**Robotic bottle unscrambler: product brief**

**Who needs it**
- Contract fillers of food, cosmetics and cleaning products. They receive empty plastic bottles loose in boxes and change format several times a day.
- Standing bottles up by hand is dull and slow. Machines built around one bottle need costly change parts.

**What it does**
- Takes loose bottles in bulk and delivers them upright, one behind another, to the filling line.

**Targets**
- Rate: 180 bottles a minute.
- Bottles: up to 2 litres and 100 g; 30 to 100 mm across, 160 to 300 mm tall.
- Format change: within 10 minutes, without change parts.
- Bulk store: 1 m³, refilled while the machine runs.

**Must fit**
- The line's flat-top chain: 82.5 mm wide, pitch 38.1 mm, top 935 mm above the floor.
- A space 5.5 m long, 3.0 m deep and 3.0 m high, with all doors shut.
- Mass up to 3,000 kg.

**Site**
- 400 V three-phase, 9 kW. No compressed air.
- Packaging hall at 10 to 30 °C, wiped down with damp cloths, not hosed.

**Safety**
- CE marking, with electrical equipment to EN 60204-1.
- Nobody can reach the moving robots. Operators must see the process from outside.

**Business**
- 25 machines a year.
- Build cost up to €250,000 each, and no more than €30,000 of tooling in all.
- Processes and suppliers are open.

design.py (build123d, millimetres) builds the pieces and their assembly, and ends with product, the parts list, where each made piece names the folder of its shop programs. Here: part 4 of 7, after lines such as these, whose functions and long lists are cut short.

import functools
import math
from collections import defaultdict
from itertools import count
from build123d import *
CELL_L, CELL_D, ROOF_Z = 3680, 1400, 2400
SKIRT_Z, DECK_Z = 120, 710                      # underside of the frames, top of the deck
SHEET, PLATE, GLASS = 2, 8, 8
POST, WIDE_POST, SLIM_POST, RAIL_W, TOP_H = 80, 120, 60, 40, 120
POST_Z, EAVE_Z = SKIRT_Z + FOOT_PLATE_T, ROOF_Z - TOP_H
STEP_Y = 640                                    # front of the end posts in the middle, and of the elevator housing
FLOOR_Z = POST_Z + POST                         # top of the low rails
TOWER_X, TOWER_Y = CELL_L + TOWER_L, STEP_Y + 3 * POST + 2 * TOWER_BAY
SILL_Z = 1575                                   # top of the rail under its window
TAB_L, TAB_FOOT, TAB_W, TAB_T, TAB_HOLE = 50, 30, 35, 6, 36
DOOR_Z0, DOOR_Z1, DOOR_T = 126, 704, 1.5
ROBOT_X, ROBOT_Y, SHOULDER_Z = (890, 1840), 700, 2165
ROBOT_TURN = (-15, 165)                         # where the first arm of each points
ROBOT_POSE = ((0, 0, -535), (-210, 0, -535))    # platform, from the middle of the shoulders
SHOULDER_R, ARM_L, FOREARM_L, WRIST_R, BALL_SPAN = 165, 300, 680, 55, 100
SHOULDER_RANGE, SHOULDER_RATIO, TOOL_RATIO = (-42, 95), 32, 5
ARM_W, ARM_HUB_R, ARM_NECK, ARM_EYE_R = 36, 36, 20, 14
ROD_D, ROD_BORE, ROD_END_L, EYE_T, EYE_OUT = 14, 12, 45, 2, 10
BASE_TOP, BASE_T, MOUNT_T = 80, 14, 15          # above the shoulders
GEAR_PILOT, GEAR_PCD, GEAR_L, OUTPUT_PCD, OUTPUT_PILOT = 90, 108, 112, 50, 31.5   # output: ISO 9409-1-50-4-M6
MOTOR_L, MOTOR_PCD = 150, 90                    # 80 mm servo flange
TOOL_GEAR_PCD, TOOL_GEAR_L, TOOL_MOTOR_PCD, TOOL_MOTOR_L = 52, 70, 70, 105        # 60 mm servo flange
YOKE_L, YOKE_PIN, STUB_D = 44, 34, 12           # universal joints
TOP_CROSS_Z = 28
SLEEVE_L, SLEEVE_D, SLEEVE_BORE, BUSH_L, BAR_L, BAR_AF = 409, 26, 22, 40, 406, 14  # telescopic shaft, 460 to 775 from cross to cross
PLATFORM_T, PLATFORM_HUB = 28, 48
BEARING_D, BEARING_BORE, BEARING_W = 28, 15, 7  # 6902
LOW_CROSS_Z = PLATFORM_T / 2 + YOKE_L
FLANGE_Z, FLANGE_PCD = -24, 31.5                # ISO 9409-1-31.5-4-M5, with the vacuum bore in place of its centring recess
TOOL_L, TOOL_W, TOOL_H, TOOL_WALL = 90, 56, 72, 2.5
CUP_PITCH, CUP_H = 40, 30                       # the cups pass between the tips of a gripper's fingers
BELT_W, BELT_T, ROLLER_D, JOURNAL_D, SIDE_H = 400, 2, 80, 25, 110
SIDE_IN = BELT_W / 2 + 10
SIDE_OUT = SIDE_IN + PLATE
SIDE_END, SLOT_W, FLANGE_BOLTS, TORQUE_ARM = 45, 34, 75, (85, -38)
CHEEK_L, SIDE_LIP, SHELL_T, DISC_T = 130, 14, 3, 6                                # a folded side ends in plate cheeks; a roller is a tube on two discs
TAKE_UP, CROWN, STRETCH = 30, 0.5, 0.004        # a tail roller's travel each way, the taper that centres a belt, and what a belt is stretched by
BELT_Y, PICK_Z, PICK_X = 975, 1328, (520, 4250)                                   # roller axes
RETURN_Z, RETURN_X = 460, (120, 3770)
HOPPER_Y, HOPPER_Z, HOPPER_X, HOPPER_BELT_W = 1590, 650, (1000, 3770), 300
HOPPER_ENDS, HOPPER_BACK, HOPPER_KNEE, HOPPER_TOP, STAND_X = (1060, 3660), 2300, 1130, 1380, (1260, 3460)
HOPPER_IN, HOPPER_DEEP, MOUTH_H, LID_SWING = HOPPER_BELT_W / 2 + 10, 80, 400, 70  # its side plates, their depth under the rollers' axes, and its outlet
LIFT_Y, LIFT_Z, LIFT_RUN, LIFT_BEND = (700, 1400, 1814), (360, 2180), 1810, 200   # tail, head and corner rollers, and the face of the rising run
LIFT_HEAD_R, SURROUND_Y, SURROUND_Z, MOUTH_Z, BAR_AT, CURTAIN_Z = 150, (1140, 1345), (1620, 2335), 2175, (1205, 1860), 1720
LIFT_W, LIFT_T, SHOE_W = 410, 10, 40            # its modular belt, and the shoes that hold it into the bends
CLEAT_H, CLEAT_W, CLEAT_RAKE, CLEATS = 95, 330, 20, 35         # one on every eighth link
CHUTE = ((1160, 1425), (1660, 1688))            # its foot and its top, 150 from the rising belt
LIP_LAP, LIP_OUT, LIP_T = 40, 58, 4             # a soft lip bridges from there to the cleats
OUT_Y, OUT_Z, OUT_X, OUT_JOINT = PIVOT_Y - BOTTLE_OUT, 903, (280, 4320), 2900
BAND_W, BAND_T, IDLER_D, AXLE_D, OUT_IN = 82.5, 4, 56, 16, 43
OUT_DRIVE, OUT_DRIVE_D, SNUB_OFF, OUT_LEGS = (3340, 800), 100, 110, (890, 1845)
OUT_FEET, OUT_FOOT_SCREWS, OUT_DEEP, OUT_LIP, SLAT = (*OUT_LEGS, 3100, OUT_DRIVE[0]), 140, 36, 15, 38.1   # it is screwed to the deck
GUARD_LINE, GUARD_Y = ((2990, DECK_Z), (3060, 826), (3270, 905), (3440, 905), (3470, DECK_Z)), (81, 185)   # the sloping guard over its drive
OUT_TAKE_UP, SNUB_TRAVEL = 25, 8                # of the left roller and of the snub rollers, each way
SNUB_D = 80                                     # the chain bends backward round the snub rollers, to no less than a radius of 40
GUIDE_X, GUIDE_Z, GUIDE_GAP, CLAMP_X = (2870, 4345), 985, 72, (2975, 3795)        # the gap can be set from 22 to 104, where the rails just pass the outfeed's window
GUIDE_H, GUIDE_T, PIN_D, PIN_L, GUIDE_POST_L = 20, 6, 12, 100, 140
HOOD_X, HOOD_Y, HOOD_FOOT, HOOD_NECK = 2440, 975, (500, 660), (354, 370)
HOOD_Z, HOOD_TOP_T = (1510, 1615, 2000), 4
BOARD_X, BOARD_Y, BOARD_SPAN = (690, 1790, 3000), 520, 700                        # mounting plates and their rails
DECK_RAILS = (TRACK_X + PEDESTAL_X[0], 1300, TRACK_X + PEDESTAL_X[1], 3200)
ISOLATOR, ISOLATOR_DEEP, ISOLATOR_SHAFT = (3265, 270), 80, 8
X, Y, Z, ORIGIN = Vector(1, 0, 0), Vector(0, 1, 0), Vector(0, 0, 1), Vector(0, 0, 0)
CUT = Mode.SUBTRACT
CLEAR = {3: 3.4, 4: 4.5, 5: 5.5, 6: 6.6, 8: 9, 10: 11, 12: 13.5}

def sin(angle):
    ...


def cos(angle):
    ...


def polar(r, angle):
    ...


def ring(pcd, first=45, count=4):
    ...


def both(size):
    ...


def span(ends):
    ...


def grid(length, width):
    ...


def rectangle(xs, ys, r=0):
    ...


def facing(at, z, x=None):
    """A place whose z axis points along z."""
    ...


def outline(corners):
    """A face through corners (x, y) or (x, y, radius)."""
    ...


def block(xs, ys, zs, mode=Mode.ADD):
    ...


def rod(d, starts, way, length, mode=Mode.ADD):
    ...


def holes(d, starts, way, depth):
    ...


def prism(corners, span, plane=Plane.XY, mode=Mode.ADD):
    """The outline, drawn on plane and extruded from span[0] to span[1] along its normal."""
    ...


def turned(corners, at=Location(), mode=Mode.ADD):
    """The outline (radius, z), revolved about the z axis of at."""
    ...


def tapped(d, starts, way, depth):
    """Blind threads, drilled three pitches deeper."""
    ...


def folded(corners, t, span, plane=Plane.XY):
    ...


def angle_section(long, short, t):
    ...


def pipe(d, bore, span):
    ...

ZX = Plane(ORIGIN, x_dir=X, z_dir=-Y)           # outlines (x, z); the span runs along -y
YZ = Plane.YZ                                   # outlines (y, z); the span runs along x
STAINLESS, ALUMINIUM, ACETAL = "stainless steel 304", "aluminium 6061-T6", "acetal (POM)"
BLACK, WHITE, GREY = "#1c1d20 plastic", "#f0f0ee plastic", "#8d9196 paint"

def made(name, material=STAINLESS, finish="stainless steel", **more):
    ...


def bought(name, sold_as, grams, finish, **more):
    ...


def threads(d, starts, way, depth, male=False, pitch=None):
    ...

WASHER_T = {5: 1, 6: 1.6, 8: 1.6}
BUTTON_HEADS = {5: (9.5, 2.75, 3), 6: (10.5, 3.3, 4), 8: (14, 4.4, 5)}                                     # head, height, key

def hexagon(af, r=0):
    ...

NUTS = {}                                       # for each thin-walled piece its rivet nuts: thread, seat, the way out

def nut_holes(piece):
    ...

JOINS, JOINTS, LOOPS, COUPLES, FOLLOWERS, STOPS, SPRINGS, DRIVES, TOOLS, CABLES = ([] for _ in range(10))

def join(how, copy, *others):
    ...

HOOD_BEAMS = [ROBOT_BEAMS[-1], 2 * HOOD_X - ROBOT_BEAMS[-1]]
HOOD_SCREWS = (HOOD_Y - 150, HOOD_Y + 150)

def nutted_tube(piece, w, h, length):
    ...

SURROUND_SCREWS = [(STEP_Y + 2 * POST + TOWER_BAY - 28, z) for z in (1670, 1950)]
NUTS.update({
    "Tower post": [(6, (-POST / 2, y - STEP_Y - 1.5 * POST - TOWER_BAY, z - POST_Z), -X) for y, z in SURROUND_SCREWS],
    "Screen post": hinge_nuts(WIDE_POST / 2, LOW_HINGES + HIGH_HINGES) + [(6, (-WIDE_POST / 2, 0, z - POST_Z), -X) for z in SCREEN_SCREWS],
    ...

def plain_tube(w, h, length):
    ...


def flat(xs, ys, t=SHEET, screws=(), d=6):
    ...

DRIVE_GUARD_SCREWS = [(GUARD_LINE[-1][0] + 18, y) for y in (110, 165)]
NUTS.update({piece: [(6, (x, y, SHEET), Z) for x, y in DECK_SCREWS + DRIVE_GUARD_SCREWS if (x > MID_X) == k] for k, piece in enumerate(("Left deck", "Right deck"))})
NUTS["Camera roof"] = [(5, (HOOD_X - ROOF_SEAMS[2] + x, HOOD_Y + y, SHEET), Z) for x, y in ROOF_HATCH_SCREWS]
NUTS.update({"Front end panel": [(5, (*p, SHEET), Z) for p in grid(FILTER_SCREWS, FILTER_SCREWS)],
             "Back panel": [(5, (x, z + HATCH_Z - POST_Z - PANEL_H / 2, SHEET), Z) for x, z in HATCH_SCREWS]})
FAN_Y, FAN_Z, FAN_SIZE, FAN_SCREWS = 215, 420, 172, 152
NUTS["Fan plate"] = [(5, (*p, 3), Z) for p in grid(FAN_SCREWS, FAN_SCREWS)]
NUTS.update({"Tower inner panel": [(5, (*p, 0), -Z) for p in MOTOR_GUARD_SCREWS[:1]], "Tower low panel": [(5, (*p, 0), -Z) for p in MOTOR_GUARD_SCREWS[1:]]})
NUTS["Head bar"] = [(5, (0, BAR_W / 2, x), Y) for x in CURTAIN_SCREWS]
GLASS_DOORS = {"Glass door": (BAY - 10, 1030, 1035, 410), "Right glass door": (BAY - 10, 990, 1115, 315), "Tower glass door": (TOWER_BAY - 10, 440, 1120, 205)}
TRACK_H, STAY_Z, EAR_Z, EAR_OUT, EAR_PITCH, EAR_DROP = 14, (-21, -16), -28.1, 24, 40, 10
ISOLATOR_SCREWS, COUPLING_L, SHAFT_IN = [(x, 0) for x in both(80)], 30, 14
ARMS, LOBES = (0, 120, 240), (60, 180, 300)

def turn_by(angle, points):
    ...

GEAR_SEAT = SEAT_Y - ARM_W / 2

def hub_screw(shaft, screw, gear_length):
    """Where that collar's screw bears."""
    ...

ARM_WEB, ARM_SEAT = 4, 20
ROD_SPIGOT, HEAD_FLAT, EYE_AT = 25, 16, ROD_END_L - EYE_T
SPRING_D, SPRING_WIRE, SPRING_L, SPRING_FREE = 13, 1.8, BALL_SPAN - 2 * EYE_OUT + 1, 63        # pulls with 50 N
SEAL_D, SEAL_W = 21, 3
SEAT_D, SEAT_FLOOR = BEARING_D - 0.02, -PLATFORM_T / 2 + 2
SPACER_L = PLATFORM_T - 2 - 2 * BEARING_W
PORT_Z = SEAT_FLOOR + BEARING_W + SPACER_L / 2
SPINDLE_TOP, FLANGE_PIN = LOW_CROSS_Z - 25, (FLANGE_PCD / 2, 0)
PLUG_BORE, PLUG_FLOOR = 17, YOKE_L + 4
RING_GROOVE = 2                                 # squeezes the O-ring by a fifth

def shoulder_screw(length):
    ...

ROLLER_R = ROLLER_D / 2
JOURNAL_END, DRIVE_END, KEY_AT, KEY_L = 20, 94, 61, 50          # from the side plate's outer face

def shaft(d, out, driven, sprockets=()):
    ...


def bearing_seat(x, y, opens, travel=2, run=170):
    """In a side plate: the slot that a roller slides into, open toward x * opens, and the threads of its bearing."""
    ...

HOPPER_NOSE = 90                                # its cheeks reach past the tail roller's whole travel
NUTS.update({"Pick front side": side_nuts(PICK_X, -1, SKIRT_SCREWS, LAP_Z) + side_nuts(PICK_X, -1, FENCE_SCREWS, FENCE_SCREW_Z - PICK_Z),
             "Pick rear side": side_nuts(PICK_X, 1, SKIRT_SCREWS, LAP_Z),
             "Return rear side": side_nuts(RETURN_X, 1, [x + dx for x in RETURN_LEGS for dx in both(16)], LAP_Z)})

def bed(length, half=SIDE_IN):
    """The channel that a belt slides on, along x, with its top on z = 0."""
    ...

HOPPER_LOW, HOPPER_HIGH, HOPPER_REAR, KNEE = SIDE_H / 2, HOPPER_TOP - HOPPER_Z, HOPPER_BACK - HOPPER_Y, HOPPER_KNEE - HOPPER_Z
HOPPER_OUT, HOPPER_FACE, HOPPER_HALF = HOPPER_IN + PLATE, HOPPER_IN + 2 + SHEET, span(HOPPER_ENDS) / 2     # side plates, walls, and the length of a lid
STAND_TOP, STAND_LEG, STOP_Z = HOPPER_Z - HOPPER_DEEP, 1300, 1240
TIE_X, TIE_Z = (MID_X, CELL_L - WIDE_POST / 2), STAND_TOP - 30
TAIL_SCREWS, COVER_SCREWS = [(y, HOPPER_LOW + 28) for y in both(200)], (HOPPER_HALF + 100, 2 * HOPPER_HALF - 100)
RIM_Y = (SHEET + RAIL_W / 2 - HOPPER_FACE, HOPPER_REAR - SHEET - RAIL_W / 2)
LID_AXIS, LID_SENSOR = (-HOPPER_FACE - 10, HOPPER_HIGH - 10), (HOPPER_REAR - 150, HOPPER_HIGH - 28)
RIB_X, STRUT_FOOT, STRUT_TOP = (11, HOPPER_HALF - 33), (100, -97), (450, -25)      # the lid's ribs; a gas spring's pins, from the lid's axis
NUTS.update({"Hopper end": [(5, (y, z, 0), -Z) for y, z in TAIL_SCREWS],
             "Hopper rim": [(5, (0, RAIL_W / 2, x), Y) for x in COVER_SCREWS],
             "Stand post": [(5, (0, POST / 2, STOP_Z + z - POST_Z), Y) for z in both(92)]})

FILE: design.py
@made("Tail cover")
def make_tail_cover():
    """Over the tail roller, round the belt's end and round the rear bearing; from that roller's axis."""
    wall, end, wing = HOPPER_ENDS[0] - HOPPER_X[0] - SHEET, -HOPPER_NOSE - 1, HOPPER_OUT + JOURNAL_END + 6
    with BuildPart() as part:
        folded([(end, -HOPPER_DEEP), (end, HOPPER_LOW), (wall, HOPPER_LOW), (wall, HOPPER_LOW + 40)], SHEET, (2 * SHEET - wing, HOPPER_OUT), ZX)
        folded([(end, HOPPER_OUT), (end, wing), (wall, wing)], SHEET, (-HOPPER_DEEP, HOPPER_LOW - 3 * SHEET))
        holes(CLEAR[5], [(wall, y, z) for y, z in TAIL_SCREWS], -X, SHEET)
    return part.part


@made("Hopper rim")
def make_hopper_rim():
    return nutted_tube("Hopper rim", RAIL_W, RAIL_W, span(HOPPER_ENDS))


@made("Hopper cross bar")
def make_hopper_cross_bar():
    return plain_tube(RAIL_W, RAIL_W, span(RIM_Y) - RAIL_W)


def hopper_top(xs, screws=()):
    with BuildPart() as part:
        folded([(HOPPER_REAR + 4.5, -25), (HOPPER_REAR + 4.5, DOOR_T), (-HOPPER_FACE, DOOR_T)], DOOR_T, xs, YZ)
        for d, x, y in screws:
            holes(CLEAR[d], [(x, y)], Z, DOOR_T)
    return part.part


LID_GRIP = (60, HOPPER_REAR - 70 - GLASS_DOORS["Glass door"][3])


@made("Hopper lid")
def make_hopper_lid():
    return hopper_top((-SHEET, HOPPER_HALF - 2), [(6, LID_GRIP[0], y) for y in (LID_GRIP[1], HOPPER_REAR - 70)])


@made("Hopper cover")
def make_hopper_cover():
    """Screwed down over the mouth's half of the hopper."""
    return hopper_top((HOPPER_HALF + 2, 2 * HOPPER_HALF + SHEET), [(5, x, y) for x in COVER_SCREWS for y in RIM_Y])


@made("Lid rib")
def make_lid_rib():
    """From the lid's axis."""
    with BuildPart() as part:
        prism(rectangle((RIM_Y[0] + 28 - LID_AXIS[0], RIM_Y[1] - 28 - LID_AXIS[0]), (-40, HOPPER_HIGH - LID_AXIS[1]), 3), (0, PLATE))
        holes(6, [STRUT_TOP], Z, PLATE)
    return part.part


@made("Strut bracket")
def make_strut_bracket():
    """Stands on the front wall, under the rim; from the lid's axis."""
    wall, (y, z) = SHEET - HOPPER_FACE - LID_AXIS[0], STRUT_FOOT
    with BuildPart() as part:
        prism([(wall, z + 55), (y + 16, z + 10, 12), (y + 16, z - 10, 12), (wall, z - 90)], (0, PLATE))
        holes(6, [STRUT_FOOT], Z, PLATE)
    return part.part


STRUT = "stainless gas spring 200 N, 18 x 8, stroke 160, damped, with 8 mm eyes"
STRUT_L, STRUT_TUBE, STRUT_EYE, PISTON = math.dist(STRUT_FOOT, STRUT_TOP), 230, 19.6, (32, 42)
STRUT_STROKE = round((Vector(STRUT_TOP).rotate(Axis.Z, LID_SWING) - Vector(STRUT_FOOT)).length - STRUT_L, 1)       # run out, it stops the lid


def strut_eye(reach):
    """About its pin, along z; the spring runs along x."""
    rod(16, [-Z * (STRUT_EYE / 2)], Z, STRUT_EYE)
    rod(8, [ORIGIN], X, reach)
    holes(8.04, [-Z * (STRUT_EYE / 2)], Z, STRUT_EYE)


@bought("Strut tube", STRUT, 230, "stainless steel")
def make_strut_tube():
    with BuildPart() as part:
        strut_eye(20)
        rod(18, [X * 20], X, STRUT_TUBE - 20)
        holes(8.06, [X * PISTON[0]], X, STRUT_TUBE)
        holes(15.06, [X * PISTON[0]], X, span(PISTON) + STRUT_STROKE)
    return part.part


@bought("Strut rod", STRUT, 110, "stainless steel")
def make_strut_rod():
    with BuildPart() as part:
        strut_eye(STRUT_L - PISTON[1])
        rod(15, [X * (STRUT_L - PISTON[1])], X, span(PISTON))
    return part.part


@bought("Strut screw", "shoulder screw ISO 7379, 8 x 20, M6", 15, "stainless steel", threads=threads(6, [(0, 0, -20)], -Z, 11, True))
def make_strut_screw():
    return shoulder_screw(20)


LID_HINGE = "stainless weld-on lid hinge 80 mm"


@bought("Lid hinge base", LID_HINGE, 130, "stainless steel", material=STAINLESS)
def make_lid_hinge_base():
    """On its axis; x is to the hopper's back and y up."""
    with BuildPart() as part:
        block((7, 10), (-45, -10), both(80))
        rod(8, [(0, 0, -40)], Z, 80)
        for z in (-40, 20.1):
            rod(16, [(0, 0, z)], Z, 19.9)
            prism([(0, 0), (0, -8), (7, -20), (10, -20), (10, 0)], (z, z + 19.9))
    return part.part


@bought("Lid hinge leaf", LID_HINGE, 110, "stainless steel", material=STAINLESS)
def make_lid_hinge_leaf():
    with BuildPart() as part:
        block((8, 50), (10 + DOOR_T, 14.5), both(80))
        rod(16, [(0, 0, -20)], Z, 40)
        prism([(0, 0), (8, 0), (9, 14.5), (0, 8)], both(40))
        holes(8.08, [(0, 0, -20)], Z, 40)
    return part.part


@bought("Lid sensor", "inductive safety sensor 24 V, M18 x 1, two channels", 60, "stainless steel", threads=threads(18, [ORIGIN], -Z, 9, True, 1))
def make_lid_sensor():
    return barrel_sensor()


@bought("Stop box", "yellow stop button enclosure 70 x 70, IP65, with lugs and cable glands", 160, "#e8c81e plastic", threads=threads(22, [(0, 0, 55)], -Z, 10, pitch=1.5))
def make_stop_box():
    with BuildPart() as part:
        prism(rectangle(both(24), both(106), 4), (0, 3))
        prism(rectangle(both(70), both(70), 6), (0, 55))
        holes(22, [(0, 0, 55)], -Z, 12)
        holes(CLEAR[5], [(0, y) for y in both(92)], Z, 3)
    return part.part


@made("Hopper tie")
def make_hopper_tie():
    """Reaches round the front side's foot, and is screwed to a cleat on a post of the cell."""
    near, far, side, low = CELL_D + 12, CELL_D + 56, HOPPER_Y - HOPPER_OUT, TIE_Z - 18
    with BuildPart() as part:
        prism([(near, low, 3), (far, low, 3), (far, STAND_TOP, 3), (side, STAND_TOP), (side, STAND_TOP + 30, 3), (near, STAND_TOP + 30, 3)], (0, PLATE))
        holes(8, [(CELL_D + TAB_HOLE, TIE_Z)], Z, PLATE)
    return part.part


@made("Stand bar")
def make_stand_bar():
    return plain_tube(SLIM_POST, SLIM_POST, HOPPER_REAR + HOPPER_OUT)


@made("Stand leg")
def make_stand_leg():
    return plain_tube(SLIM_POST, POST, STAND_TOP - SLIM_POST - POST_Z)


@made("Stand post")
def make_stand_post():
    return nutted_tube("Stand post", SLIM_POST, POST, STAND_LEG - POST_Z)


# The elevator, drawn in the cell's y and z
BEND_Y, HEAD_Z = LIFT_RUN - LIFT_BEND, LIFT_Z[1] + ROLLER_R - LIFT_HEAD_R
LIFT_BENDS = (LIFT_Z[0] + ROLLER_R + LIFT_T + LIFT_BEND, HEAD_Z - LIFT_HEAD_R - LIFT_T - LIFT_BEND)
LIFT_ROLLERS = [(LIFT_Y[1], HEAD_Z, -1), (LIFT_Y[2], LIFT_Z[1], 1), (LIFT_Y[2], LIFT_Z[0], 1), (LIFT_Y[0], LIFT_Z[0], -1)]
LIFT_FEET = (STEP_Y + 50, TOWER_Y - 48)         # where its side plates are screwed to cleats on the sills
SHOE_R = (LIFT_BEND - 55, LIFT_BEND - 0.5)
SHOE_SCREWS = [polar(LIFT_BEND - 28, a) for a in (20, 70)]
SHAFT_D, SPROCKET_Z, TEETH, TOOTH_H, TOOTH_W = 30, (-140, 0, 140), 38, 4, 8


def lift_path(off):
    r, big, bend, rise = ROLLER_R + off, LIFT_HEAD_R + off, LIFT_BEND + LIFT_T - off, LIFT_RUN + LIFT_T - off
    (tail, head, back), (low, high) = LIFT_Y, LIFT_Z
    return [(tail - r, low - r, r), (back + r, low - r, r), (back + r, high + r, r), (head - big, high + r, big), (head - big, HEAD_Z - big, big), (rise, HEAD_Z - big, bend), (rise, low + r, bend), (tail - r, low + r, r)]


@bought("Elevator belt", "modular polypropylene mat chain 410 x 7100, pitch 25.4, rigid across, with 35 raked cleats 95 high", 22050, "#15283d plastic", material="PP")
def make_elevator_belt():
    """The cleats lean toward their travel, so that a bottle rolls against the belt on the rise."""
    face = outline(lift_path(LIFT_T)).outer_wire()
    with BuildPart() as part:
        prism(lift_path(LIFT_T), both(LIFT_W))
        prism(lift_path(0.02), both(LIFT_W), mode=CUT)
        for z in SPROCKET_Z:
            prism(lift_path(TOOTH_H + 0.05), [z + side for side in both(TOOTH_W + 1)], mode=CUT)
        with Locations(*[Plane(face @ ((k + 0.3) / CLEATS), x_dir=face % ((k + 0.3) / CLEATS), z_dir=Z).location * Rot(0, 0, -CLEAT_RAKE) for k in range(CLEATS)]):
            block(both(5), (-CLEAT_H, 2), both(CLEAT_W))
    return part.part


@made("Elevator shaft")
def make_elevator_shaft():
    return shaft(SHAFT_D, SIDE_OUT, True, SPROCKET_Z)


def sprocket(r, teeth, tooth_h):
    with BuildPart() as part:
        rod(2 * r, [(0, 0, -12)], Z, 24)
        rod(60, [(0, 0, -KEY_L / 2)], Z, KEY_L)
        with PolarLocations(0, teeth):
            prism([(r - 1, -4.5), (r + tooth_h - 0.1, -2), (r + tooth_h - 0.1, 2), (r - 1, 4.5)], both(TOOTH_W))
        holes(SHAFT_D + 0.06, [(0, 0, -KEY_L / 2)], Z, KEY_L)
        block((0, SHAFT_D / 2 + 3.3), both(8.04), both(KEY_L), CUT)
        holes(6, [(0, 0, 18)], -X, 30)
    return part.part


@bought("Sprocket", "acetal sprocket for modular belt, 38 teeth, pitch 25.4, bore 30 with keyway and set screw", 2400, "#22262e plastic", material=ACETAL, threads=threads(6, [(-30, 0, 18)], X, 15))
def make_sprocket():
    return sprocket(LIFT_HEAD_R - 0.1, TEETH, TOOTH_H)


@made("Elevator side")
def make_elevator_side():
    (tail, head, back), inner = LIFT_Y, LIFT_BEND - 70
    low, rise, top, toe, nose = LIFT_BENDS[0] - inner, BEND_Y + inner, LIFT_Z[1] + SIDE_H / 2, LIFT_FEET[1] + 22, SURROUND_SCREWS[0][0] - 25
    with BuildPart() as part:
        prism([(tail - SIDE_END, FLOOR_Z), (toe, FLOOR_Z), (toe, FLOOR_Z + 60, 8), (back + SIDE_END, FLOOR_Z + 60, 8), (back + SIDE_END, top, 8), (head - SIDE_END, top, 60), (head - SIDE_END, HEAD_Z - 80, 10),
               (nose, HEAD_Z - 80, 10), (nose, SILL_Z + 20, 10), (nose + 90, SILL_Z - 75, 10), (rise, SILL_Z - 75, 40), (rise, low, inner), (tail - SIDE_END, low, 8)], (0, PLATE))
        holes(6, SURROUND_SCREWS, Z, PLATE)
        holes(CLEAR[6], [(y, FLOOR_Z + TAB_HOLE) for y in LIFT_FEET], Z, PLATE)
        for y, z, opens in LIFT_ROLLERS[:-1]:
            bearing_seat(y, z, opens)
        bearing_seat(*LIFT_ROLLERS[-1], TAKE_UP)
        holes(8, [(head + TORQUE_ARM[0], HEAD_Z + TORQUE_ARM[1])], Z, PLATE)
        holes(CLEAR[6], [(BEND_Y + y, middle + way * z) for y, z in SHOE_SCREWS for middle, way in zip(LIFT_BENDS, (-1, 1))], Z, PLATE)
    return part.part


FILL_EYE, FOOT_GUARD_Y, FOOT_GUARD_Z = (1300, 530), (STEP_Y + POST + 10, LIFT_RUN - 55), (LIFT_BENDS[0] - LIFT_BEND + 55, 800)


@made("Foot guard")
def make_foot_guard():
    with BuildPart() as part:
        prism(rectangle(FOOT_GUARD_Y, FOOT_GUARD_Z, 8), (0, SHEET))
        holes(18.5, [FILL_EYE], Z, SHEET)
    return part.part


@made("Feed guard")
def make_feed_guard():
    """The foot's other wall. It is open only where the return belt and the hopper's belt deliver."""
    with BuildPart() as part:
        prism(rectangle(FOOT_GUARD_Y, FOOT_GUARD_Z, 8), (0, SHEET))
        prism(rectangle([BELT_Y + y for y in both(2 * SIDE_IN)], (RETURN_Z + ROLLER_R - 10, FOOT_GUARD_Z[1] - 40), 8), (0, SHEET), mode=CUT)
        prism(rectangle((HOPPER_Y - HOPPER_IN, LIFT_RUN), (HOPPER_Z + ROLLER_R - 10, HOPPER_TOP), 8), (0, SHEET), mode=CUT)
    return part.part


def barrel_sensor():
    with BuildPart() as part:
        rod(18, [(0, 0, -9)], Z, 45)
        prism(hexagon(24), (0, 4))
    return part.part


@bought("Photocell", "diffuse photocell 24 V, M18 x 1, for clear bottles", 40, "stainless steel", threads=threads(18, [ORIGIN], -Z, 9, True, 1))
def make_photocell():
    return barrel_sensor()


@bought("Photocell nut", "thin nut M18 x 1 for a sensor", 5, "stainless steel", threads=threads(18, [ORIGIN], -Z, 4, pitch=1))
def make_photocell_nut():
    with BuildPart() as part:
        prism(hexagon(24), (-4, 0))
        holes(18, [ORIGIN], -Z, 4)
    return part.part


@made("Elevator foot bed")
def make_elevator_foot_bed():
    return bed(BEND_Y - LIFT_Y[0] - CHEEK_L)


@made("Elevator rise bed")
def make_elevator_rise_bed():
    return bed(span(LIFT_BENDS))


@made("Belt shoe", ACETAL, WHITE)
def make_belt_shoe():
    """Holds the belt's edge into a bend."""
    with BuildPart() as part:
        revolve(Plane.XZ * outline(rectangle(SHOE_R, (0, SHOE_W))), Axis.Z, 90)
        tapped(6, SHOE_SCREWS, Z, 20)
    return part.part


CHUTE_L = round(math.dist(*CHUTE))
LIP_SCREWS = [(CHUTE_L - LIP_LAP / 2, 90 * k) for k in range(-2, 3)]
NUTS["Chute"] = [(5, (*p, SHEET), Z) for p in LIP_SCREWS]


@made("Chute")
def make_chute():
    with BuildPart() as part:
        folded([(-SIDE_IN, 70), (-SIDE_IN, 0), (SIDE_IN, 0), (SIDE_IN, 70)], SHEET, (0, CHUTE_L), YZ)
        nut_holes("Chute")
    return part.part


@made("Chute lip", "silicone", WHITE)
def make_chute_lip():
    """Ends 10 mm from the cleats. A large bottle, or one that overhangs, bends it up on its way past"""
    return flat((CHUTE_L - LIP_LAP, CHUTE_L + LIP_OUT), both(2 * SIDE_IN - 12), LIP_T, LIP_SCREWS, 5)


# The outfeed, from the floor plan's x and its rollers' height
IDLER_R, SNUB_R, OUT_HALF = IDLER_D / 2, SNUB_D / 2, IDLER_D / 2 + 3
OUT_LOW = OUT_DRIVE[1] - OUT_Z
SNUB_Z = -IDLER_R - BAND_T - SNUB_R
IDLERS = [(OUT_X[0], 0), (OUT_X[1], 0), (OUT_DRIVE[0] - SNUB_OFF, SNUB_Z), (OUT_DRIVE[0] + SNUB_OFF, SNUB_Z)]
CLAMP_W, CLAMP_L, CLAMP_OFF, PIN_Z = 25, 52, 8, GUIDE_Z - OUT_Z         # a cross clamp's post and pin pass CLAMP_OFF to each side of its middle
BRACKET, BRACKET_W, BRACKET_T, BRACKET_Z, BRACKET_OUT, BRACKET_SCREWS = (60, 40), 44, 6, 20, 44, [(dx, 26) for dx in both(24)]     # under the guide posts


CHEEK_END, OUT_BED_X = OUT_DRIVE[0] + SNUB_OFF + SNUB_R + 10, OUT_X[0] + OUT_TAKE_UP + 35
NIP_SCREWS = [(CHEEK_END - 12, OUT_LOW + z) for z in (-55, 30)]


def axle_slot(x, z, travel):
    prism(rectangle((x - travel - 4.5, x + travel + 4.5), (z - 4.5, z + 4.5), 4.5), (0, PLATE), mode=CUT)


@made("Outfeed nose")
def make_outfeed_nose():
    nose = OUT_X[0] - OUT_TAKE_UP - 16
    with BuildPart() as part:
        prism([(nose, -OUT_HALF, OUT_HALF), (OUT_BED_X, -OUT_HALF), (OUT_BED_X, OUT_HALF), (nose, OUT_HALF, OUT_HALF)], (0, PLATE))
        axle_slot(*IDLERS[0], OUT_TAKE_UP)
    return part.part


CHANNEL_L = (OUT_JOINT - OUT_BED_X) / 2


@made("Outfeed long side")
def make_outfeed_long_side():
    """A channel about its middle, with its web on y = 0 and its flanges toward +y."""
    with BuildPart() as part:
        folded([(OUT_LIP, OUT_HALF), (0, OUT_HALF), (0, -OUT_DEEP), (OUT_LIP, -OUT_DEEP)], SHEET, both(CHANNEL_L), YZ)
    return part.part


@made("Outfeed drive side")
def make_outfeed_drive_side():
    x, floor = OUT_DRIVE[0], DECK_Z + PLATE - OUT_Z
    with BuildPart() as part:
        prism([(OUT_JOINT, OUT_HALF), (OUT_JOINT, -OUT_HALF), (3020, -OUT_HALF, 10), (3020, floor), (CHEEK_END, floor), (CHEEK_END, -OUT_HALF, 10),
               (OUT_X[1] + OUT_HALF, -OUT_HALF, OUT_HALF), (OUT_X[1] + OUT_HALF, OUT_HALF, OUT_HALF)], (0, PLATE))
        bearing_seat(x, OUT_LOW, 1, run=CHEEK_END - x + SLOT_W)
        holes(8, [(x - TORQUE_ARM[0], OUT_LOW - TORQUE_ARM[1])], Z, PLATE)
        holes(CLEAR[8], IDLERS[1:2], Z, PLATE)
        for x, z in IDLERS[2:]:
            axle_slot(x, z, SNUB_TRAVEL)
        holes(6, NIP_SCREWS, Z, PLATE)
        holes(6, [(x - CLAMP_OFF + dx, BRACKET_Z - drop) for x in CLAMP_X for dx, drop in BRACKET_SCREWS], Z, PLATE)
    return part.part


@made("Outfeed bed")
def make_outfeed_bed():
    return bed((OUT_X[1] - 40 - OUT_BED_X) / 2, OUT_IN)


@made("Nip guard")
def make_nip_guard():
    """Closes the drive toward the outfeed's window; its tongue ends 4 mm under the returning belt"""
    half, face, shoulder = OUT_IN + PLATE, CHEEK_END + 2, NIP_SCREWS[1][1] + 10
    with BuildPart() as part:
        folded([(face - 24, half), (face, half), (face, -half), (face - 24, -half)], SHEET, (DECK_Z + PLATE - OUT_Z, shoulder))
        block((face, face + SHEET), both(2 * OUT_IN - 2), (shoulder, -IDLER_R - BAND_T - 4))
        holes(CLEAR[6], [(x, -half - SHEET, z) for x, z in NIP_SCREWS], Y, 2 * half + 2 * SHEET)
    return part.part


SADDLE_T = 6


@made("Outfeed leg")
def make_outfeed_leg():
    return plain_tube(SLIM_POST, SLIM_POST, OUT_Z - OUT_DEEP - SADDLE_T - DECK_Z - PLATE)


@made("Outfeed saddle")
def make_outfeed_saddle():
    return flat(both(POST), both(2 * (OUT_IN + OUT_LIP)), SADDLE_T)


@made("Outfeed foot")
def make_outfeed_foot():
    return flat(both(POST), both(OUT_FOOT_SCREWS + 26), PLATE, [(0, y) for y in both(OUT_FOOT_SCREWS)])


@made("Drive guard")
def make_drive_guard():
    """Slopes over the gearmotor, and is screwed to the deck by its foot; in the cell's coordinates."""
    first, *ridge, (end, _) = GUARD_LINE
    with BuildPart() as part:
        folded([(end + 30, DECK_Z + SHEET), (end, DECK_Z + SHEET), *ridge[::-1], (first[0] + 2, first[1] + 3)], SHEET, [-y for y in GUARD_Y[::-1]], ZX)
        holes(CLEAR[6], [(*p, DECK_Z) for p in DRIVE_GUARD_SCREWS], Z, SHEET)
    return part.part


@made("Drive guard front")
def make_drive_guard_front():
    with BuildPart() as part:
        prism([(x, max(z, DECK_Z + SHEET), 4) for x, z in GUARD_LINE], (0, SHEET))
    return part.part


@made("Outfeed shaft")
def make_outfeed_shaft():
    return shaft(SHAFT_D, OUT_IN + PLATE, True, (0,))


SLAT_TOOTH = 2


@bought("Chain sprocket", "acetal sprocket for flat-top chain, 9 teeth, pitch 38.1, bore 30 with keyway and set screw", 330, WHITE, material=ACETAL, threads=threads(6, [(-30, 0, 18)], X, 15))
def make_chain_sprocket():
    return sprocket(OUT_DRIVE_D / 2, 9, SLAT_TOOTH)


def chain_roller(r):
    with BuildPart() as part:
        turned([(AXLE_D / 2 + 0.05, 0.4 - OUT_IN), (r - 1, 0.4 - OUT_IN), (r, 1.4 - OUT_IN), (r, OUT_IN - 1.4), (r - 1, OUT_IN - 0.4), (AXLE_D / 2 + 0.05, OUT_IN - 0.4)])
    return part.part


@made("Idler", ACETAL, WHITE)
def make_idler():
    return chain_roller(IDLER_R)


@made("Snub roller", ACETAL, WHITE)
def make_snub_roller():
    return chain_roller(SNUB_R)


@made("Axle")
def make_axle():
    with BuildPart() as part:
        turned([(0, -OUT_IN), (AXLE_D / 2 - 0.5, -OUT_IN), (AXLE_D / 2, 0.5 - OUT_IN), (AXLE_D / 2, OUT_IN - 0.5), (AXLE_D / 2 - 0.5, OUT_IN), (0, OUT_IN)])
        tapped(8, [(0, 0, -OUT_IN)], Z, 14)
        tapped(8, [(0, 0, OUT_IN)], -Z, 14)
    return part.part


def band_path(off):
    """The belt, off from its inner face: round both ends, and down between the snub rollers round the sprocket."""
    r, snub, drum, drop = IDLER_R + off, SNUB_R + BAND_T - off, OUT_DRIVE_D / 2 + off, SNUB_Z - OUT_LOW
    half = math.tan((math.atan2(drop, SNUB_OFF) + math.asin((snub + drum) / math.hypot(SNUB_OFF, drop))) / 2)
    dip = [(SNUB_OFF - snub * half, -r, snub), (drum * half, OUT_LOW - drum, drum)]
    return [(OUT_X[0] - r, r, r), (OUT_X[0] - r, -r, r), *[(OUT_DRIVE[0] - x, *rest) for x, *rest in dip], *[(OUT_DRIVE[0] + x, *rest) for x, *rest in dip[::-1]], (OUT_X[1] + r, -r, r), (OUT_X[1] + r, r, r)]


@bought("Outfeed chain", "acetal flat-top chain 82.5 wide, pitch 38.1, 222 links with stainless pins", 7400, "#e8e8e4 plastic", material=ACETAL)
def make_outfeed_chain():
    with BuildPart() as part:
        prism(band_path(BAND_T - 0.02), both(BAND_W), ZX)
        prism(band_path(0.02), both(BAND_W), ZX, CUT)
        prism(band_path(SLAT_TOOTH + 0.05), both(TOOTH_W + 1), ZX, CUT)
        with Locations((sum(OUT_X) / 2, 0, IDLER_R + BAND_T)), GridLocations(SLAT, 0, int(span(OUT_X) / SLAT), 1):
            Box(2, BAND_W, 2, mode=CUT)
    return part.part


@made("Guide rail")
def make_guide_rail():
    """Along z; its pins stand toward +y."""
    with BuildPart() as part:
        block(both(GUIDE_H), both(GUIDE_T), (0, span(GUIDE_X)))
        holes(PIN_D, [(0, -GUIDE_T / 2, x + CLAMP_OFF - GUIDE_X[0]) for x in CLAMP_X], Y, GUIDE_T)
    return part.part


@made("Guide pin")
def make_guide_pin():
    with BuildPart() as part:
        rod(PIN_D, [ORIGIN], Z, PIN_L)
    return part.part


@made("Guide post")
def make_guide_post():
    with BuildPart() as part:
        rod(PIN_D, [ORIGIN], Z, GUIDE_POST_L)
    return part.part


@made("Post bracket")
def make_post_bracket():
    """Angle bar; its short leg lies on the outfeed's side, at x = 0, and y points down."""
    with BuildPart() as part:
        prism(angle_section(*BRACKET, BRACKET_T), both(BRACKET_W))
        holes(PIN_D, [(BRACKET_OUT, 0, 0)], Y, BRACKET_T)
        holes(CLEAR[6], [(0, drop, dx) for dx, drop in BRACKET_SCREWS], X, BRACKET_T)
    return part.part


@made("Rail clamp", ALUMINIUM, BLACK)
def make_rail_clamp():
    """A cross clamp along z, with a knob in each end: the post runs along y, the rail's pin along x."""
    with BuildPart() as part:
        block(both(CLAMP_W), both(CLAMP_W), both(CLAMP_L))
        for end, way in ((-1, Y), (1, X)):
            holes(PIN_D + 0.5, [Z * (end * CLAMP_OFF) - way * (CLAMP_W / 2)], way, CLAMP_W)
            holes(6, [Z * (end * CLAMP_OFF)], Z * end, CLAMP_L / 2 - CLAMP_OFF)
    return part.part


@bought("Star knob", "star knob 32 with stainless stud M6 x 20", 16, BLACK, threads=threads(6, [ORIGIN], Z, 20, True))
def make_star_knob():
    with BuildPart() as part:
        turned([(0, 0), (3, 0), (3, 20), (7, 20), (7, 31), (0, 31)])
        prism([(*polar(19 - 7 * (k % 2), 30 * k), 3) for k in range(12)], (30, 40))
    return part.part


# ---------------------------------------------------------------- pieces: camera hood
HOOD_TOP = EAVE_Z - HOOD_TOP_T
LIGHT_L, CAMERA_SCREWS = HOOD_FOOT[0] - 2 * SHEET, 36
LIGHT_Y, LIGHT_Z, LIGHT_SCREWS = 205, 1575, ((15, 18), (15, -2))         # each bar hangs over the belt's edge, inside the guards
NECK_SCREWS, NECK_IN = [(x, z) for x in both(180) for z in (2035, 2135)], HOOD_NECK[1] / 2 - SHEET
NUTS["Hood baffle"] = [(5, (x, side * NECK_IN, z), Y * side) for x, z in NECK_SCREWS for side in (-1, 1)]


def hood_wall(across, trim):
    """One of the four walls, at -y; across: which of the hood's sizes is its width."""
    (foot, neck), (foot_out, neck_out) = ((HOOD_FOOT[k] / 2, HOOD_NECK[k] / 2) for k in (across, 1 - across))
    half = [(foot - trim, HOOD_Z[0]), (foot - trim, HOOD_Z[1]), (neck - trim, HOOD_Z[2]), (neck - trim, HOOD_TOP)]
    folded([(-neck_out, HOOD_TOP), (-neck_out, HOOD_Z[2]), (-foot_out, HOOD_Z[1]), (-foot_out, HOOD_Z[0])], SHEET, both(2 * foot), YZ)
    prism(half + [(-x, z) for x, z in half[::-1]], (0, 400), ZX, Mode.INTERSECT)


@made("Hood front")
def make_hood_front():
    with BuildPart() as part:
        hood_wall(0, 0)
        holes(CLEAR[5], [(x, -HOOD_NECK[1] / 2, z) for x, z in NECK_SCREWS], Y, SHEET)
    return part.part


@made("Hood baffle")
def make_hood_baffle():
    """Shades the lens from the light bars; the screws in the hood's neck hold it"""
    low, high = HOOD_Z[2] + 12, HOOD_Z[2] + 150
    with BuildPart() as part:
        folded([(-NECK_IN, high), (-NECK_IN, low), (NECK_IN, low), (NECK_IN, high)], SHEET, both(220), YZ)
        prism(rectangle(both(160), both(200), 10), (low, low + SHEET), mode=CUT)
        nut_holes("Hood baffle")
    return part.part


@made("Hood side")
def make_hood_side():
    with BuildPart() as part:
        hood_wall(1, SHEET + 0.2)
        holes(CLEAR[5], [(side * (LIGHT_Y - y), -HOOD_FOOT[0] / 2, LIGHT_Z + z) for y, z in LIGHT_SCREWS for side in (-1, 1)], Y, SHEET)
    return part.part


@made("Hood top")
def make_hood_top():
    with BuildPart() as part:
        prism(rectangle(both(span(HOOD_BEAMS) + 50), both(HOOD_NECK[1] + 10), 8), (0, HOOD_TOP_T))
        holes(8, grid(span(HOOD_BEAMS), span(HOOD_SCREWS)), Z, HOOD_TOP_T)
        holes(CLEAR[4], grid(CAMERA_SCREWS, CAMERA_SCREWS), Z, HOOD_TOP_T)
        holes(40, [(0, 110)], Z, HOOD_TOP_T)
    return part.part


@bought("Camera", "global-shutter camera 5 megapixel, Ethernet 24 V, C-mount lens 12 mm with red filter", 420, BLACK,
        threads=threads(4, [(*p, 0) for p in grid(CAMERA_SCREWS, CAMERA_SCREWS)], -Z, 8))
def make_camera():
    """Hangs from z = 0"""
    with BuildPart() as part:
        prism(rectangle(both(50), both(50), 4), (-65, 0))
        turned([(0, -65), (14, -65), (14, -72), (20, -72), (20, -118), (17, -118), (17, -114), (0, -112)])
        holes(4, grid(CAMERA_SCREWS, CAMERA_SCREWS), -Z, 10)
    return part.part


LIGHT_ENDS = [([way * (LIGHT_L / 2) + Vector(0, y, z) for y, z in LIGHT_SCREWS], way) for way in (X, -X)]


@bought("Light bar", "red LED light bar 24 V 14 W, 496 long, with two threads M5 in each end", 560, "#ee2a20 plastic", threads=[thread for ends, way in LIGHT_ENDS for thread in threads(5, ends, -way, 10)])
def make_light_bar():
    with BuildPart() as part:
        prism([(0, -24, 2), (12, -24, 2), (30, -4, 2), (30, 30, 2), (0, 30, 2)], both(LIGHT_L), YZ)
        for ends, way in LIGHT_ENDS:
            holes(5, ends, -way, 12)
    return part.part


# ---------------------------------------------------------------- pieces: control gear, all
SHIM_T, BOARD_RAILS = TRACK_H + 3, (DECK_RAILS[0], *DECK_RAILS[2:])      # a plate goes in under the door's stay, and is shimmed to a rail under the deck
BOARD_H, BOARD_T, CASE_Z, DIN_Z, DIN_L = DECK_Z - SHEET - POST - FLOOR_Z - SHIM_T, 3, 180, 240, 680
CASES = {"Servo drive": (260, 220, 270), "Track supply": (130, 200, 250), "Inverter": (72, 150, 180), "Controller": (200, 120, 240), "Vacuum pump": (220, 190, 200)}   # wide, deep, high
ON_BOARDS = ([("Servo drive", -320), ("Servo drive", -20), ("Track supply", 300)],
             [("Inverter", -400 + 100 * k) for k in range(5)] + [("Controller", 280)],
             [("Vacuum pump", -350)])
DIN_X = 140
ON_RAIL = {"Motor protector": ((45, 95, 97), [-290]), "Inverter breaker": ((54, 90, 85), [-230]), "Safety relay": ((68, 115, 100), [-160]), "Terminal block": ((110, 90, 100), [-65]),
           "Power supply": ((62, 130, 124), [30]), "Contactor": ((45, 100, 85), [95, 150]), "Breaker": ((54, 90, 85), [220]), "Earth terminal": ((24, 80, 70), [280])}   # wide, deep, high; places
SLOT_Z, SLOT_H = 366, 32                        # the plates' cable slots


def case_screws(name, x):
    return [(x, 0, CASE_Z + z) for z in both(CASES[name][2] + 20)]


PLATES = ("Drive plate", "Inverter plate", "Supply plate")
NUTS.update({piece: [(5, p, -Y) for name, x in units for p in case_screws(name, x)] for piece, units in zip(PLATES, ON_BOARDS)})
ON_PLATE = Vector(ISOLATOR[0] - BOARD_X[2], 0, ISOLATOR[1] - FLOOR_Z)                # the isolator
NUTS["Supply plate"] += [(5, (DIN_X + x, 0, DIN_Z), -Y) for x in both(DIN_L - 24)] + [(5, ON_PLATE + X * x, -Y) for x, _ in ISOLATOR_SCREWS]


def mounting_plate(number):
    """It stands on two floor rails against their cleats, and is screwed from the front."""
    with BuildPart() as part:
        folded([(-30, BOARD_H - BOARD_T), (0, BOARD_H - BOARD_T), (0, BOARD_T), (-25, BOARD_T)], BOARD_T, both(980), YZ)
        holes(8, [(x, 0, TAB_HOLE) for x in both(BOARD_SPAN)], Y, BOARD_T)
        holes(9, [(BOARD_RAILS[number] - BOARD_X[number], -17, BOARD_H)], -Z, BOARD_T)
        nut_holes(PLATES[number])
        prism(rectangle(both(900), [SLOT_Z + z for z in both(SLOT_H)], 12), (-BOARD_T, 0), ZX, CUT)
    return part.part


GALVANISED = "galvanised steel DX51D"


@made("Drive plate", GALVANISED, "zinc steel")
def make_drive_plate():
    return mounting_plate(0)


@made("Inverter plate", GALVANISED, "zinc steel")
def make_inverter_plate():
    return mounting_plate(1)


@made("Supply plate", GALVANISED, "zinc steel")
def make_supply_plate():
    return mounting_plate(2)


@bought("Plate shim", "slotted stainless shim pack 30 x 24, peeled to fit, about 17 thick", 78, "stainless steel")
def make_plate_shim():
    with BuildPart() as part:
        block(both(30), (-13, 11), (0, SHIM_T))
        prism(rectangle(both(7), (-3.5, 20), 3.5), (0, SHIM_T), mode=CUT)
    return part.part


@bought("Edge strip", "self-adhesive rubber edge strip for 3 mm sheet, cut to 870", 35, "black rubber", material="rubber")
def make_edge_strip():
    """Lies on the lower edge of a plate's cable slot."""
    with BuildPart() as part:
        prism([(-1.5, -6), (0, -6), (0, 0), (BOARD_T, 0), (BOARD_T, -6), (BOARD_T + 1.5, -6), (BOARD_T + 1.5, 2), (-1.5, 2)], both(870), YZ)
    return part.part

def case(name):
    """A unit with two lugs, a terminal strip and cooling slots; its back lies on y = 0."""
    w, d, h = CASES[name]
    with BuildPart() as part:
        prism(rectangle(both(w), (-d, 0), 3), both(h))
        block(both(30), (-3, 0), both(h + 40))
        holes(CLEAR[5], [(0, 0, z) for z in both(h + 20)], -Y, 3)
        block(both(w - 20), (-d - 10, -d), (h / 2 - 45, h / 2 - 20))
        for k in range(4):
            block(both(w - 30), (-d, 3 - d), (20 + 16 * k - h / 2, 26 + 16 * k - h / 2), CUT)
    return part.part


@bought("Servo drive", "four-axis servo drive 400 V, 4 x 9 A peak, 24 V logic, field bus, safe torque off, brake output", 9500, "#3b3e44 paint")
def make_servo_drive():
    return case("Servo drive")


@bought("Track supply", "power supply 400 V to 48 V 40 A", 3900, "aluminium")
def make_track_supply():
    return case("Track supply")


@bought("Inverter", "frequency inverter 400 V 0.55 kW, field bus, encoder input and repeater, safe torque off, safely limited speed, brake output", 1200, "#3b3e44 paint")
def make_inverter():
    return case("Inverter")


@bought("Controller", "industrial PC 24 V 60 W for motion and vision", 3200, "aluminium")
def make_controller():
    return case("Controller")


@bought("Vacuum pump", "dry vacuum pump 400 V 0.37 kW with filter, two 24 V valves and vacuum switches", 11000, GREY)
def make_vacuum_pump():
    w, d, h = CASES["Vacuum pump"]
    with BuildPart() as part:
        block(both(80), (-3, 0), both(h + 40))
        block(both(80), (-60, 0), both(100))
        turned([(0, 0), (60, 0), (68, 10), (68, w - 80), (80, w - 75), (80, w, 8), (0, w)], facing((-w / 2, 80 - d, 0), X))
        block((30, 100), (-140, -80), (60, h / 2))
        holes(CLEAR[5], [(0, 0, z) for z in both(h + 20)], -Y, 3)
    return part.part


@bought("DIN rail", "mounting rail EN 60715, 35 x 7.5 x 680", 200, "zinc steel")
def make_din_rail():
    with BuildPart() as part:
        prism([(0, -13.5), (0, 13.5), (-6.5, 13.5), (-6.5, 17.5), (-7.5, 17.5), (-7.5, 12.5), (-1, 12.5), (-1, -12.5), (-7.5, -12.5), (-7.5, -17.5), (-6.5, -17.5), (-6.5, -13.5)], both(DIN_L), YZ)
        holes(CLEAR[5], [(x, 0, 0) for x in both(DIN_L - 24)], -Y, 1)
    return part.part


def rail_unit(name):
    """Clips on the 35 mm rail."""
    width, depth, height = ON_RAIL[name][0]
    with BuildPart() as part:
        prism([(-3, -height / 2), (-3, height / 2), (20 - depth, height / 2), (20 - depth, 23), (-depth, 23), (-depth, -23), (20 - depth, -23), (20 - depth, -height / 2)], both(width), YZ)
        prism([(0, -14), (0, 14), (-6.5, 14), (-6.5, 17.5), (-7.5, 17.5), (-7.5, -17.5), (-6.5, -17.5), (-6.5, -14)], both(width), YZ, CUT)
    return part.part


@bought("Breaker", "circuit breaker 400 V C20, three poles, rail clip", 330, WHITE)
def make_breaker():
    return rail_unit("Breaker")


@bought("Inverter breaker", "circuit breaker 400 V C10, three poles, rail clip", 330, WHITE)
def make_inverter_breaker():
    return rail_unit("Inverter breaker")


@bought("Motor protector", "motor protection switch 400 V, 1 to 1.6 A, rail clip", 300, GREY)
def make_motor_protector():
    return rail_unit("Motor protector")


@bought("Earth terminal", "earth terminal block 6 mm2, eight ways, rail clip", 90, "#8fae2c plastic")
def make_earth_terminal():
    return rail_unit("Earth terminal")


@bought("Contactor", "contactor 400 V 25 A, coil 24 V, mirror contacts, rail clip", 420, GREY)
def make_contactor():
    return rail_unit("Contactor")


@bought("Power supply", "power supply 400 V to 24 V 20 A, rail clip", 900, "aluminium")
def make_power_supply():
    return rail_unit("Power supply")


@bought("Safety relay", "safety controller 24 V for two zones, two-channel inputs, instant and delayed outputs, contactor feedback, rail clip", 400, "#e8c81e plastic")
def make_safety_relay():
    return rail_unit("Safety relay")


@bought("Terminal block", "remote I/O 24 V with fused terminals, rail clip", 450, "#d9dbde paint")
def make_terminal_block():
    return rail_unit("Terminal block")


@bought("Fan", "cabinet filter fan 24 V 18 W, 172 square, IP54, blowing in, with filter mat and finger guard", 800, BLACK)
def make_fan():
    with BuildPart() as part:
        prism(rectangle(both(FAN_SIZE), both(FAN_SIZE), 8), (0, 6))
        pipe(FAN_SIZE - 2, FAN_SIZE - 10, (0, 50))
        holes(FAN_SIZE - 10, [ORIGIN], Z, 6)
        rod(60, [(0, 0, 8)], Z, 42)
        with PolarLocations(0, 7):
            block((25, FAN_SIZE / 2 - 3), both(16), (46, 50))
        holes(CLEAR[5], grid(FAN_SCREWS, FAN_SCREWS), Z, 6)
    return part.part


# ---------------------------------------------------------------- assembly: delta robots
def shoulder_angle(platform, arm):
    """How far the arm that points toward the angle arm hangs below level, with the platform there."""
    x, y, z = turn_by(-arm, [tuple(platform)])[0]
    x += WRIST_R - SHOULDER_R
    reach = math.hypot(x, z)
    return math.degrees(math.atan2(-z, x) - math.acos((reach ** 2 + ARM_L ** 2 + y ** 2 - FOREARM_L ** 2) / (2 * ARM_L * reach)))


def platform_place(number):
    return Vector(*turn_by(-ROBOT_TURN[number], [ROBOT_POSE[number]])[0])


def robot_frame(number):
    return Pos(ROBOT_X[number], ROBOT_Y, SHOULDER_Z) * Rot(0, 0, ROBOT_TURN[number])


def ball_studs(bench, x):
    for side in (-1, 1):
        bench.put("Ball stud", facing((x, side * ARM_W / 2, 0), Y * side, Z), Y * side * 16)


def build_shoulders(robot, tag, platform):
    """Gearboxes, upper arms and motors. The arms go on before the motors, which would stand in the way of their screws."""
    axes = []
    for k, azimuth in enumerate(ARMS, 1):
        name, angle = f"{tag} A{k}", shoulder_angle(platform, azimuth)
        drive = robot.moved(Rot(0, 0, azimuth) * facing((SHOULDER_R, ARM_W / 2, 0), Y, X))
        swung = Rot(0, 0, angle)
        _, output, sun = drive.unit([("Shoulder gearbox", Pos(), None), ("Shoulder output", swung, f"{name} arm"), ("Shoulder input", Pos(), f"{name} rotor")], Z * 40)
        drive.screws(6, 25, [(*p, GEAR_SEAT + 8) for p in ring(GEAR_PCD, 0)], Z)
        arm = drive.group(f"{name} upper arm", swung * Pos(0, 0, -ARM_W / 2), f"{name} arm")
        link = arm.put("Upper arm", Pos())
        arm.dowel(6, 20, (-OUTPUT_PCD / 2, 0, ARM_W / 2 - 13), Z, [link])
        ball_studs(arm.moved(Rot(90, 0, 0)), ARM_L)
        drive.fit(arm, -Z * 12)
        drive.moved(swung, arm.body).screws(6, 30, [(*p, -ARM_SEAT) for p in ring(OUTPUT_PCD)], -Z)
        # Each shoulder has this range; the controller allows only those combinations that keep the tool in its dome, clear of the hood, and the forearms within their ball joints' range
        drive.joint(name, "hinge", "frame", arm.body, ORIGIN, Z, range=[round(end - angle, 1) for end in SHOULDER_RANGE])
        drive.joint(f"{name} rotor", "hinge", "frame", f"{name} rotor", (0, 0, GEAR_L), Z)
        COUPLES.append({"follows": f"{name} rotor", "drive": name, "ratio": SHOULDER_RATIO, "between": [sun, output], "unit": True})
        axes.append((name, drive, sun))
    for name, drive, sun in axes:
        motor = drive.unit([("Shoulder motor", Pos(0, 0, GEAR_L), None), ("Shoulder rotor", Pos(0, 0, GEAR_L), f"{name} rotor")], Z * 40)
        join("clamp", motor[1], sun)
        drive.screws(5, 16, [(*p, GEAR_L + 8) for p in ring(MOTOR_PCD)], Z)
        drive.screws(5, 16, [hub_screw(19, 5, GEAR_L)], Y, Y * 40, body=f"{name} rotor")
        DRIVES.append({"joint": name, "by": motor, "rated": 70, "peak": 150, "speed": 700, "brake": True})


def build_tool_drive(robot, tag):
    name, top = f"{tag} A4", Pos(0, 0, BASE_TOP)
    _, output, sun = robot.unit([("Tool gearbox", top, None), ("Tool output", top, f"{name} output"), ("Tool input", top, f"{name} rotor")], Z * 50)
    robot.screws(5, 20, [(*p, BASE_TOP - BASE_T) for p in ring(TOOL_GEAR_PCD)], -Z)
    top *= Pos(0, 0, TOOL_GEAR_L)
    motor = robot.unit([("Tool motor", top, None), ("Tool rotor", top, f"{name} rotor")], Z * 35)
    join("clamp", motor[1], sun)
    robot.screws(4, 16, [(*p, BASE_TOP + TOOL_GEAR_L + 8) for p in ring(TOOL_MOTOR_PCD)], Z)
    robot.screws(4, 12, [Z * BASE_TOP + hub_screw(14, 4, TOOL_GEAR_L)], Y, Y * 30, body=f"{name} rotor")
    robot.joint(name, "hinge", "frame", f"{name} output", (0, 0, BASE_TOP), Z, range=[-360, 360])
    robot.joint(f"{name} rotor", "hinge", "frame", f"{name} rotor", (0, 0, BASE_TOP + TOOL_GEAR_L), Z)
    COUPLES.append({"follows": f"{name} rotor", "drive": name, "ratio": TOOL_RATIO, "between": [sun, output], "unit": True})
    DRIVES.append({"joint": name, "by": motor, "rated": 3, "peak": 9, "speed": 2400})
    return output


def build_wrist(robot, tag, platform, output):
    """The telescopic shaft between its two universal joints, and the platform with the spindle and the tool."""
    top, low = Z * TOP_CROSS_Z, platform + Z * LOW_CROSS_Z
    down, length = (low - top).normalized(), (low - top).length
    pin = Y.cross(down).normalized() * -1           # the crosses' second axis
    sleeve, bar, spindle = (f"{tag} {name}" for name in ("sleeve", "bar", "spindle"))
    cross = lambda at: facing(at, pin.cross(Y), pin)
    along = lambda at, way: facing(at, way, pin.cross(way))

    upper = robot.group(f"{tag} shaft sleeve", body=sleeve)
    tube = upper.moved(along(top, down))
    plug = tube.put("Sleeve plug", Pos())
    shell = tube.put("Sleeve tube", Pos(), Z * 15, glue=[plug])
    yokes = upper.unit([("Yoke", Pos(top), f"{tag} A4 output"), ("Cross", cross(top), f"{tag} top cross"), ("Yoke", along(top, down), None)], down * -22)
    tube.dowel(4, 24, (-12, 0, YOKE_PIN), X, [yokes[2], plug])
    robot.fit(upper, -Z * 25)
    free = -X if platform.X > 0 else X              # the side that the shaft leans away from
    robot.dowel(4, 24, top + Z * YOKE_PIN - free * 12, free, [yokes[0], output], free * 20, -Z * 200, body=f"{tag} A4 output")

    lower = robot.group(f"{tag} platform", body=f"{tag} platform")
    hub = lower.moved(Pos(platform))
    plate = hub.put("Platform", Pos())
    shaft = None
    for z in (SEAT_FLOOR, PLATFORM_T / 2 - BEARING_W):
        if shaft:
            gallery = hub.group(f"{tag} gallery", Pos(0, 0, PORT_Z) * Rot(0, 0, LOBES[0]))
            spacer = gallery.put("Bearing spacer", Pos())
            for way in (Z, -Z):
                gallery.put("Shaft seal", facing(way * (SPACER_L / 2 - SEAL_W - 0.5), way), way * 5, press=[spacer])
            hub.fit(gallery, Z * 45)
            join("glue", spacer, plate)
        outer, inner = hub.unit([("Spindle bearing outer", Pos(0, 0, z), None), ("Spindle bearing inner", Pos(0, 0, z), spindle)], Z * 45)
        shaft = shaft or hub.put("Spindle", Pos(), -Z * 50, body=spindle)
        join("press", outer, plate)
        join("press", shaft, inner)
    port = Vector(*polar(1, LOBES[0]))
    hub.put("Hose fitting", facing(port * (PLATFORM_HUB / 2 * cos(60) + ARM_W / 2 * sin(60)) + Z * PORT_Z, port), port * 6)
    for azimuth in ARMS:
        ball_studs(hub.moved(Rot(0, 0, azimuth)), WRIST_R)
    yokes = lower.unit([("Yoke", Pos(low) * Rot(180, 0, 0), spindle), ("Cross", cross(low), f"{tag} low cross"), ("Yoke", along(low, -down), bar)], Z * 22)
    hub.dowel(4, 24, (-12, 0, LOW_CROSS_Z - YOKE_PIN), X, [yokes[0], shaft], body=spindle)
    stem = lower.moved(along(low, -down), bar)
    hex_bar = stem.put("Shaft bar", Pos(), Z * 22)
    stem.dowel(4, 24, (-12, 0, YOKE_PIN), X, [yokes[2], hex_bar])
    bush = lower.moved(along(top, down), sleeve).put("Sleeve bush", Pos(0, 0, SLEEVE_L - BUSH_L), -Z * (SLEEVE_L + BAR_L - length + 5), glue=[shell])
    keeper, = stem.each("Washer M8", [Pos(0, 0, BAR_L)], Z * 10)        # keeps the bar in its bush
    head, = stem.screws(8, 16, [(0, 0, BAR_L + WASHER_T[8])], Z, kind="Button screw")
    tool = hub.moved(Pos(0, 0, FLANGE_Z), spindle)
    tool.dowel(5, 12, (*FLANGE_PIN, 6), -Z, [shaft])
    tool.put("Tool seal", Pos(0, 0, -RING_GROOVE / 2), -Z * 10)
    gripper = tool.put("Suction tool", Pos(), -Z * 10)
    for side in (-1, 1):
        tool.screws(5, 16, [(x, y, -8) for x, y in ring(FLANGE_PCD) if y * side > 0], -Z, Y * side * 6, -Z * TOOL_H, washer="Washer M5")
    for insert in tool.each("Port insert", [Pos(x, 0, -TOOL_H) for x in both(CUP_PITCH)], -Z * 10):
        join("press", insert, gripper)
    tool.each("Suction cup", [Pos(x, 0, -TOOL_H) for x in both(CUP_PITCH)], -Z * 10)
    robot.fit(lower, down * (SLEEVE_L + BAR_L - length + 12))

    robot.joint(f"{tag} top yoke", "hinge", f"{tag} A4 output", f"{tag} top cross", top, Y)
    robot.joint(f"{tag} top cross", "hinge", f"{tag} top cross", sleeve, top, pin)
    ends = [round(BAR_L + WASHER_T[8] + BUTTON_HEADS[8][1] + PLUG_FLOOR - length, 1), round(SLEEVE_L - BUSH_L + BAR_L - length, 1)]
    robot.joint(f"{tag} telescope", "slide", sleeve, bar, top + down * SLEEVE_L, down, range=ends)
    STOPS.extend({"joint": f"{tag} telescope", "at": end, "between": pair} for end, pair in zip(ends, ([head, plug], [keeper, bush])))
    robot.joint(f"{tag} low cross", "hinge", bar, f"{tag} low cross", low, pin)
    robot.joint(f"{tag} spindle", "hinge", lower.body, spindle, platform, Z)
    LOOPS.extend({"between": [f"{tag} low cross", spindle], "at": robot.point(*(low + Y * ear)), "axis": robot.way(Y)} for ear in both(24))
    TOOLS.append({"on": gripper, "at": tool.point(0, 0, -TOOL_H - CUP_H), "payload_kg": 1})


def build_forearms(robot, tag, platform):
    for k, azimuth in enumerate(ARMS, 1):
        arm, angle = robot.moved(Rot(0, 0, azimuth)), shoulder_angle(platform, azimuth)
        elbow = Vector(SHOULDER_R + ARM_L * cos(angle), 0, -ARM_L * sin(angle))
        wrist = Vector(*turn_by(-azimuth, [tuple(platform)])[0]) + X * WRIST_R
        down, rods = (wrist - elbow).normalized(), []
        for side, hand in ((-1, "left"), (1, "right")):
            name, out = f"{tag} A{k} {hand} rod", Y * (side * BALL_SPAN / 2)
            place = facing(elbow + out, down, out.cross(down))
            forearm = arm.group(name, place, name)
            tube = forearm.put("Forearm tube", Pos())
            for end in (Pos(), Pos(0, 0, FOREARM_L) * Rot(0, 180, 0)):
                head = forearm.moved(end)
                eye = head.put("Spring eye", Pos(0, 0, EYE_AT), -Z * 5)
                socket = head.put("Rod end", Pos(), -Z * (ROD_SPIGOT + 4), glue=[tube, eye])
                head.put("Ball cup", Rot(-90, 0, 0), -Y * 14, press=[socket])
            arm.fit(forearm, place.y_axis.direction * 14)
            arm.joint(name, "ball", f"{tag} A{k} arm", name, elbow + out, down)
            if (k, side) == (1, -1):
                arm.joint(f"{tag} wrist", "ball", name, f"{tag} platform", wrist + out, down)
            else:
                LOOPS.append({"type": "ball", "between": [name, f"{tag} platform"], "at": arm.point(*(wrist + out)), "axis": arm.way(Z)})
            rods.append(name)
        for reach in (EYE_AT + EYE_T / 2, FOREARM_L - EYE_AT - EYE_T / 2):
            middle, across = elbow + down * reach, (Y * BALL_SPAN - place.y_axis.direction * 2 * EYE_OUT).normalized()
            ends = [middle + across * end for end in both(SPRING_L)]
            spring = arm.put("Rod spring", facing(ends[0], across), down.cross(Y).normalized() * 20, body=rods[0])
            SPRINGS.append({"copy": spring, "from": [rods[0], arm.point(*ends[0])], "to": [rods[1], arm.point(*ends[1])]})
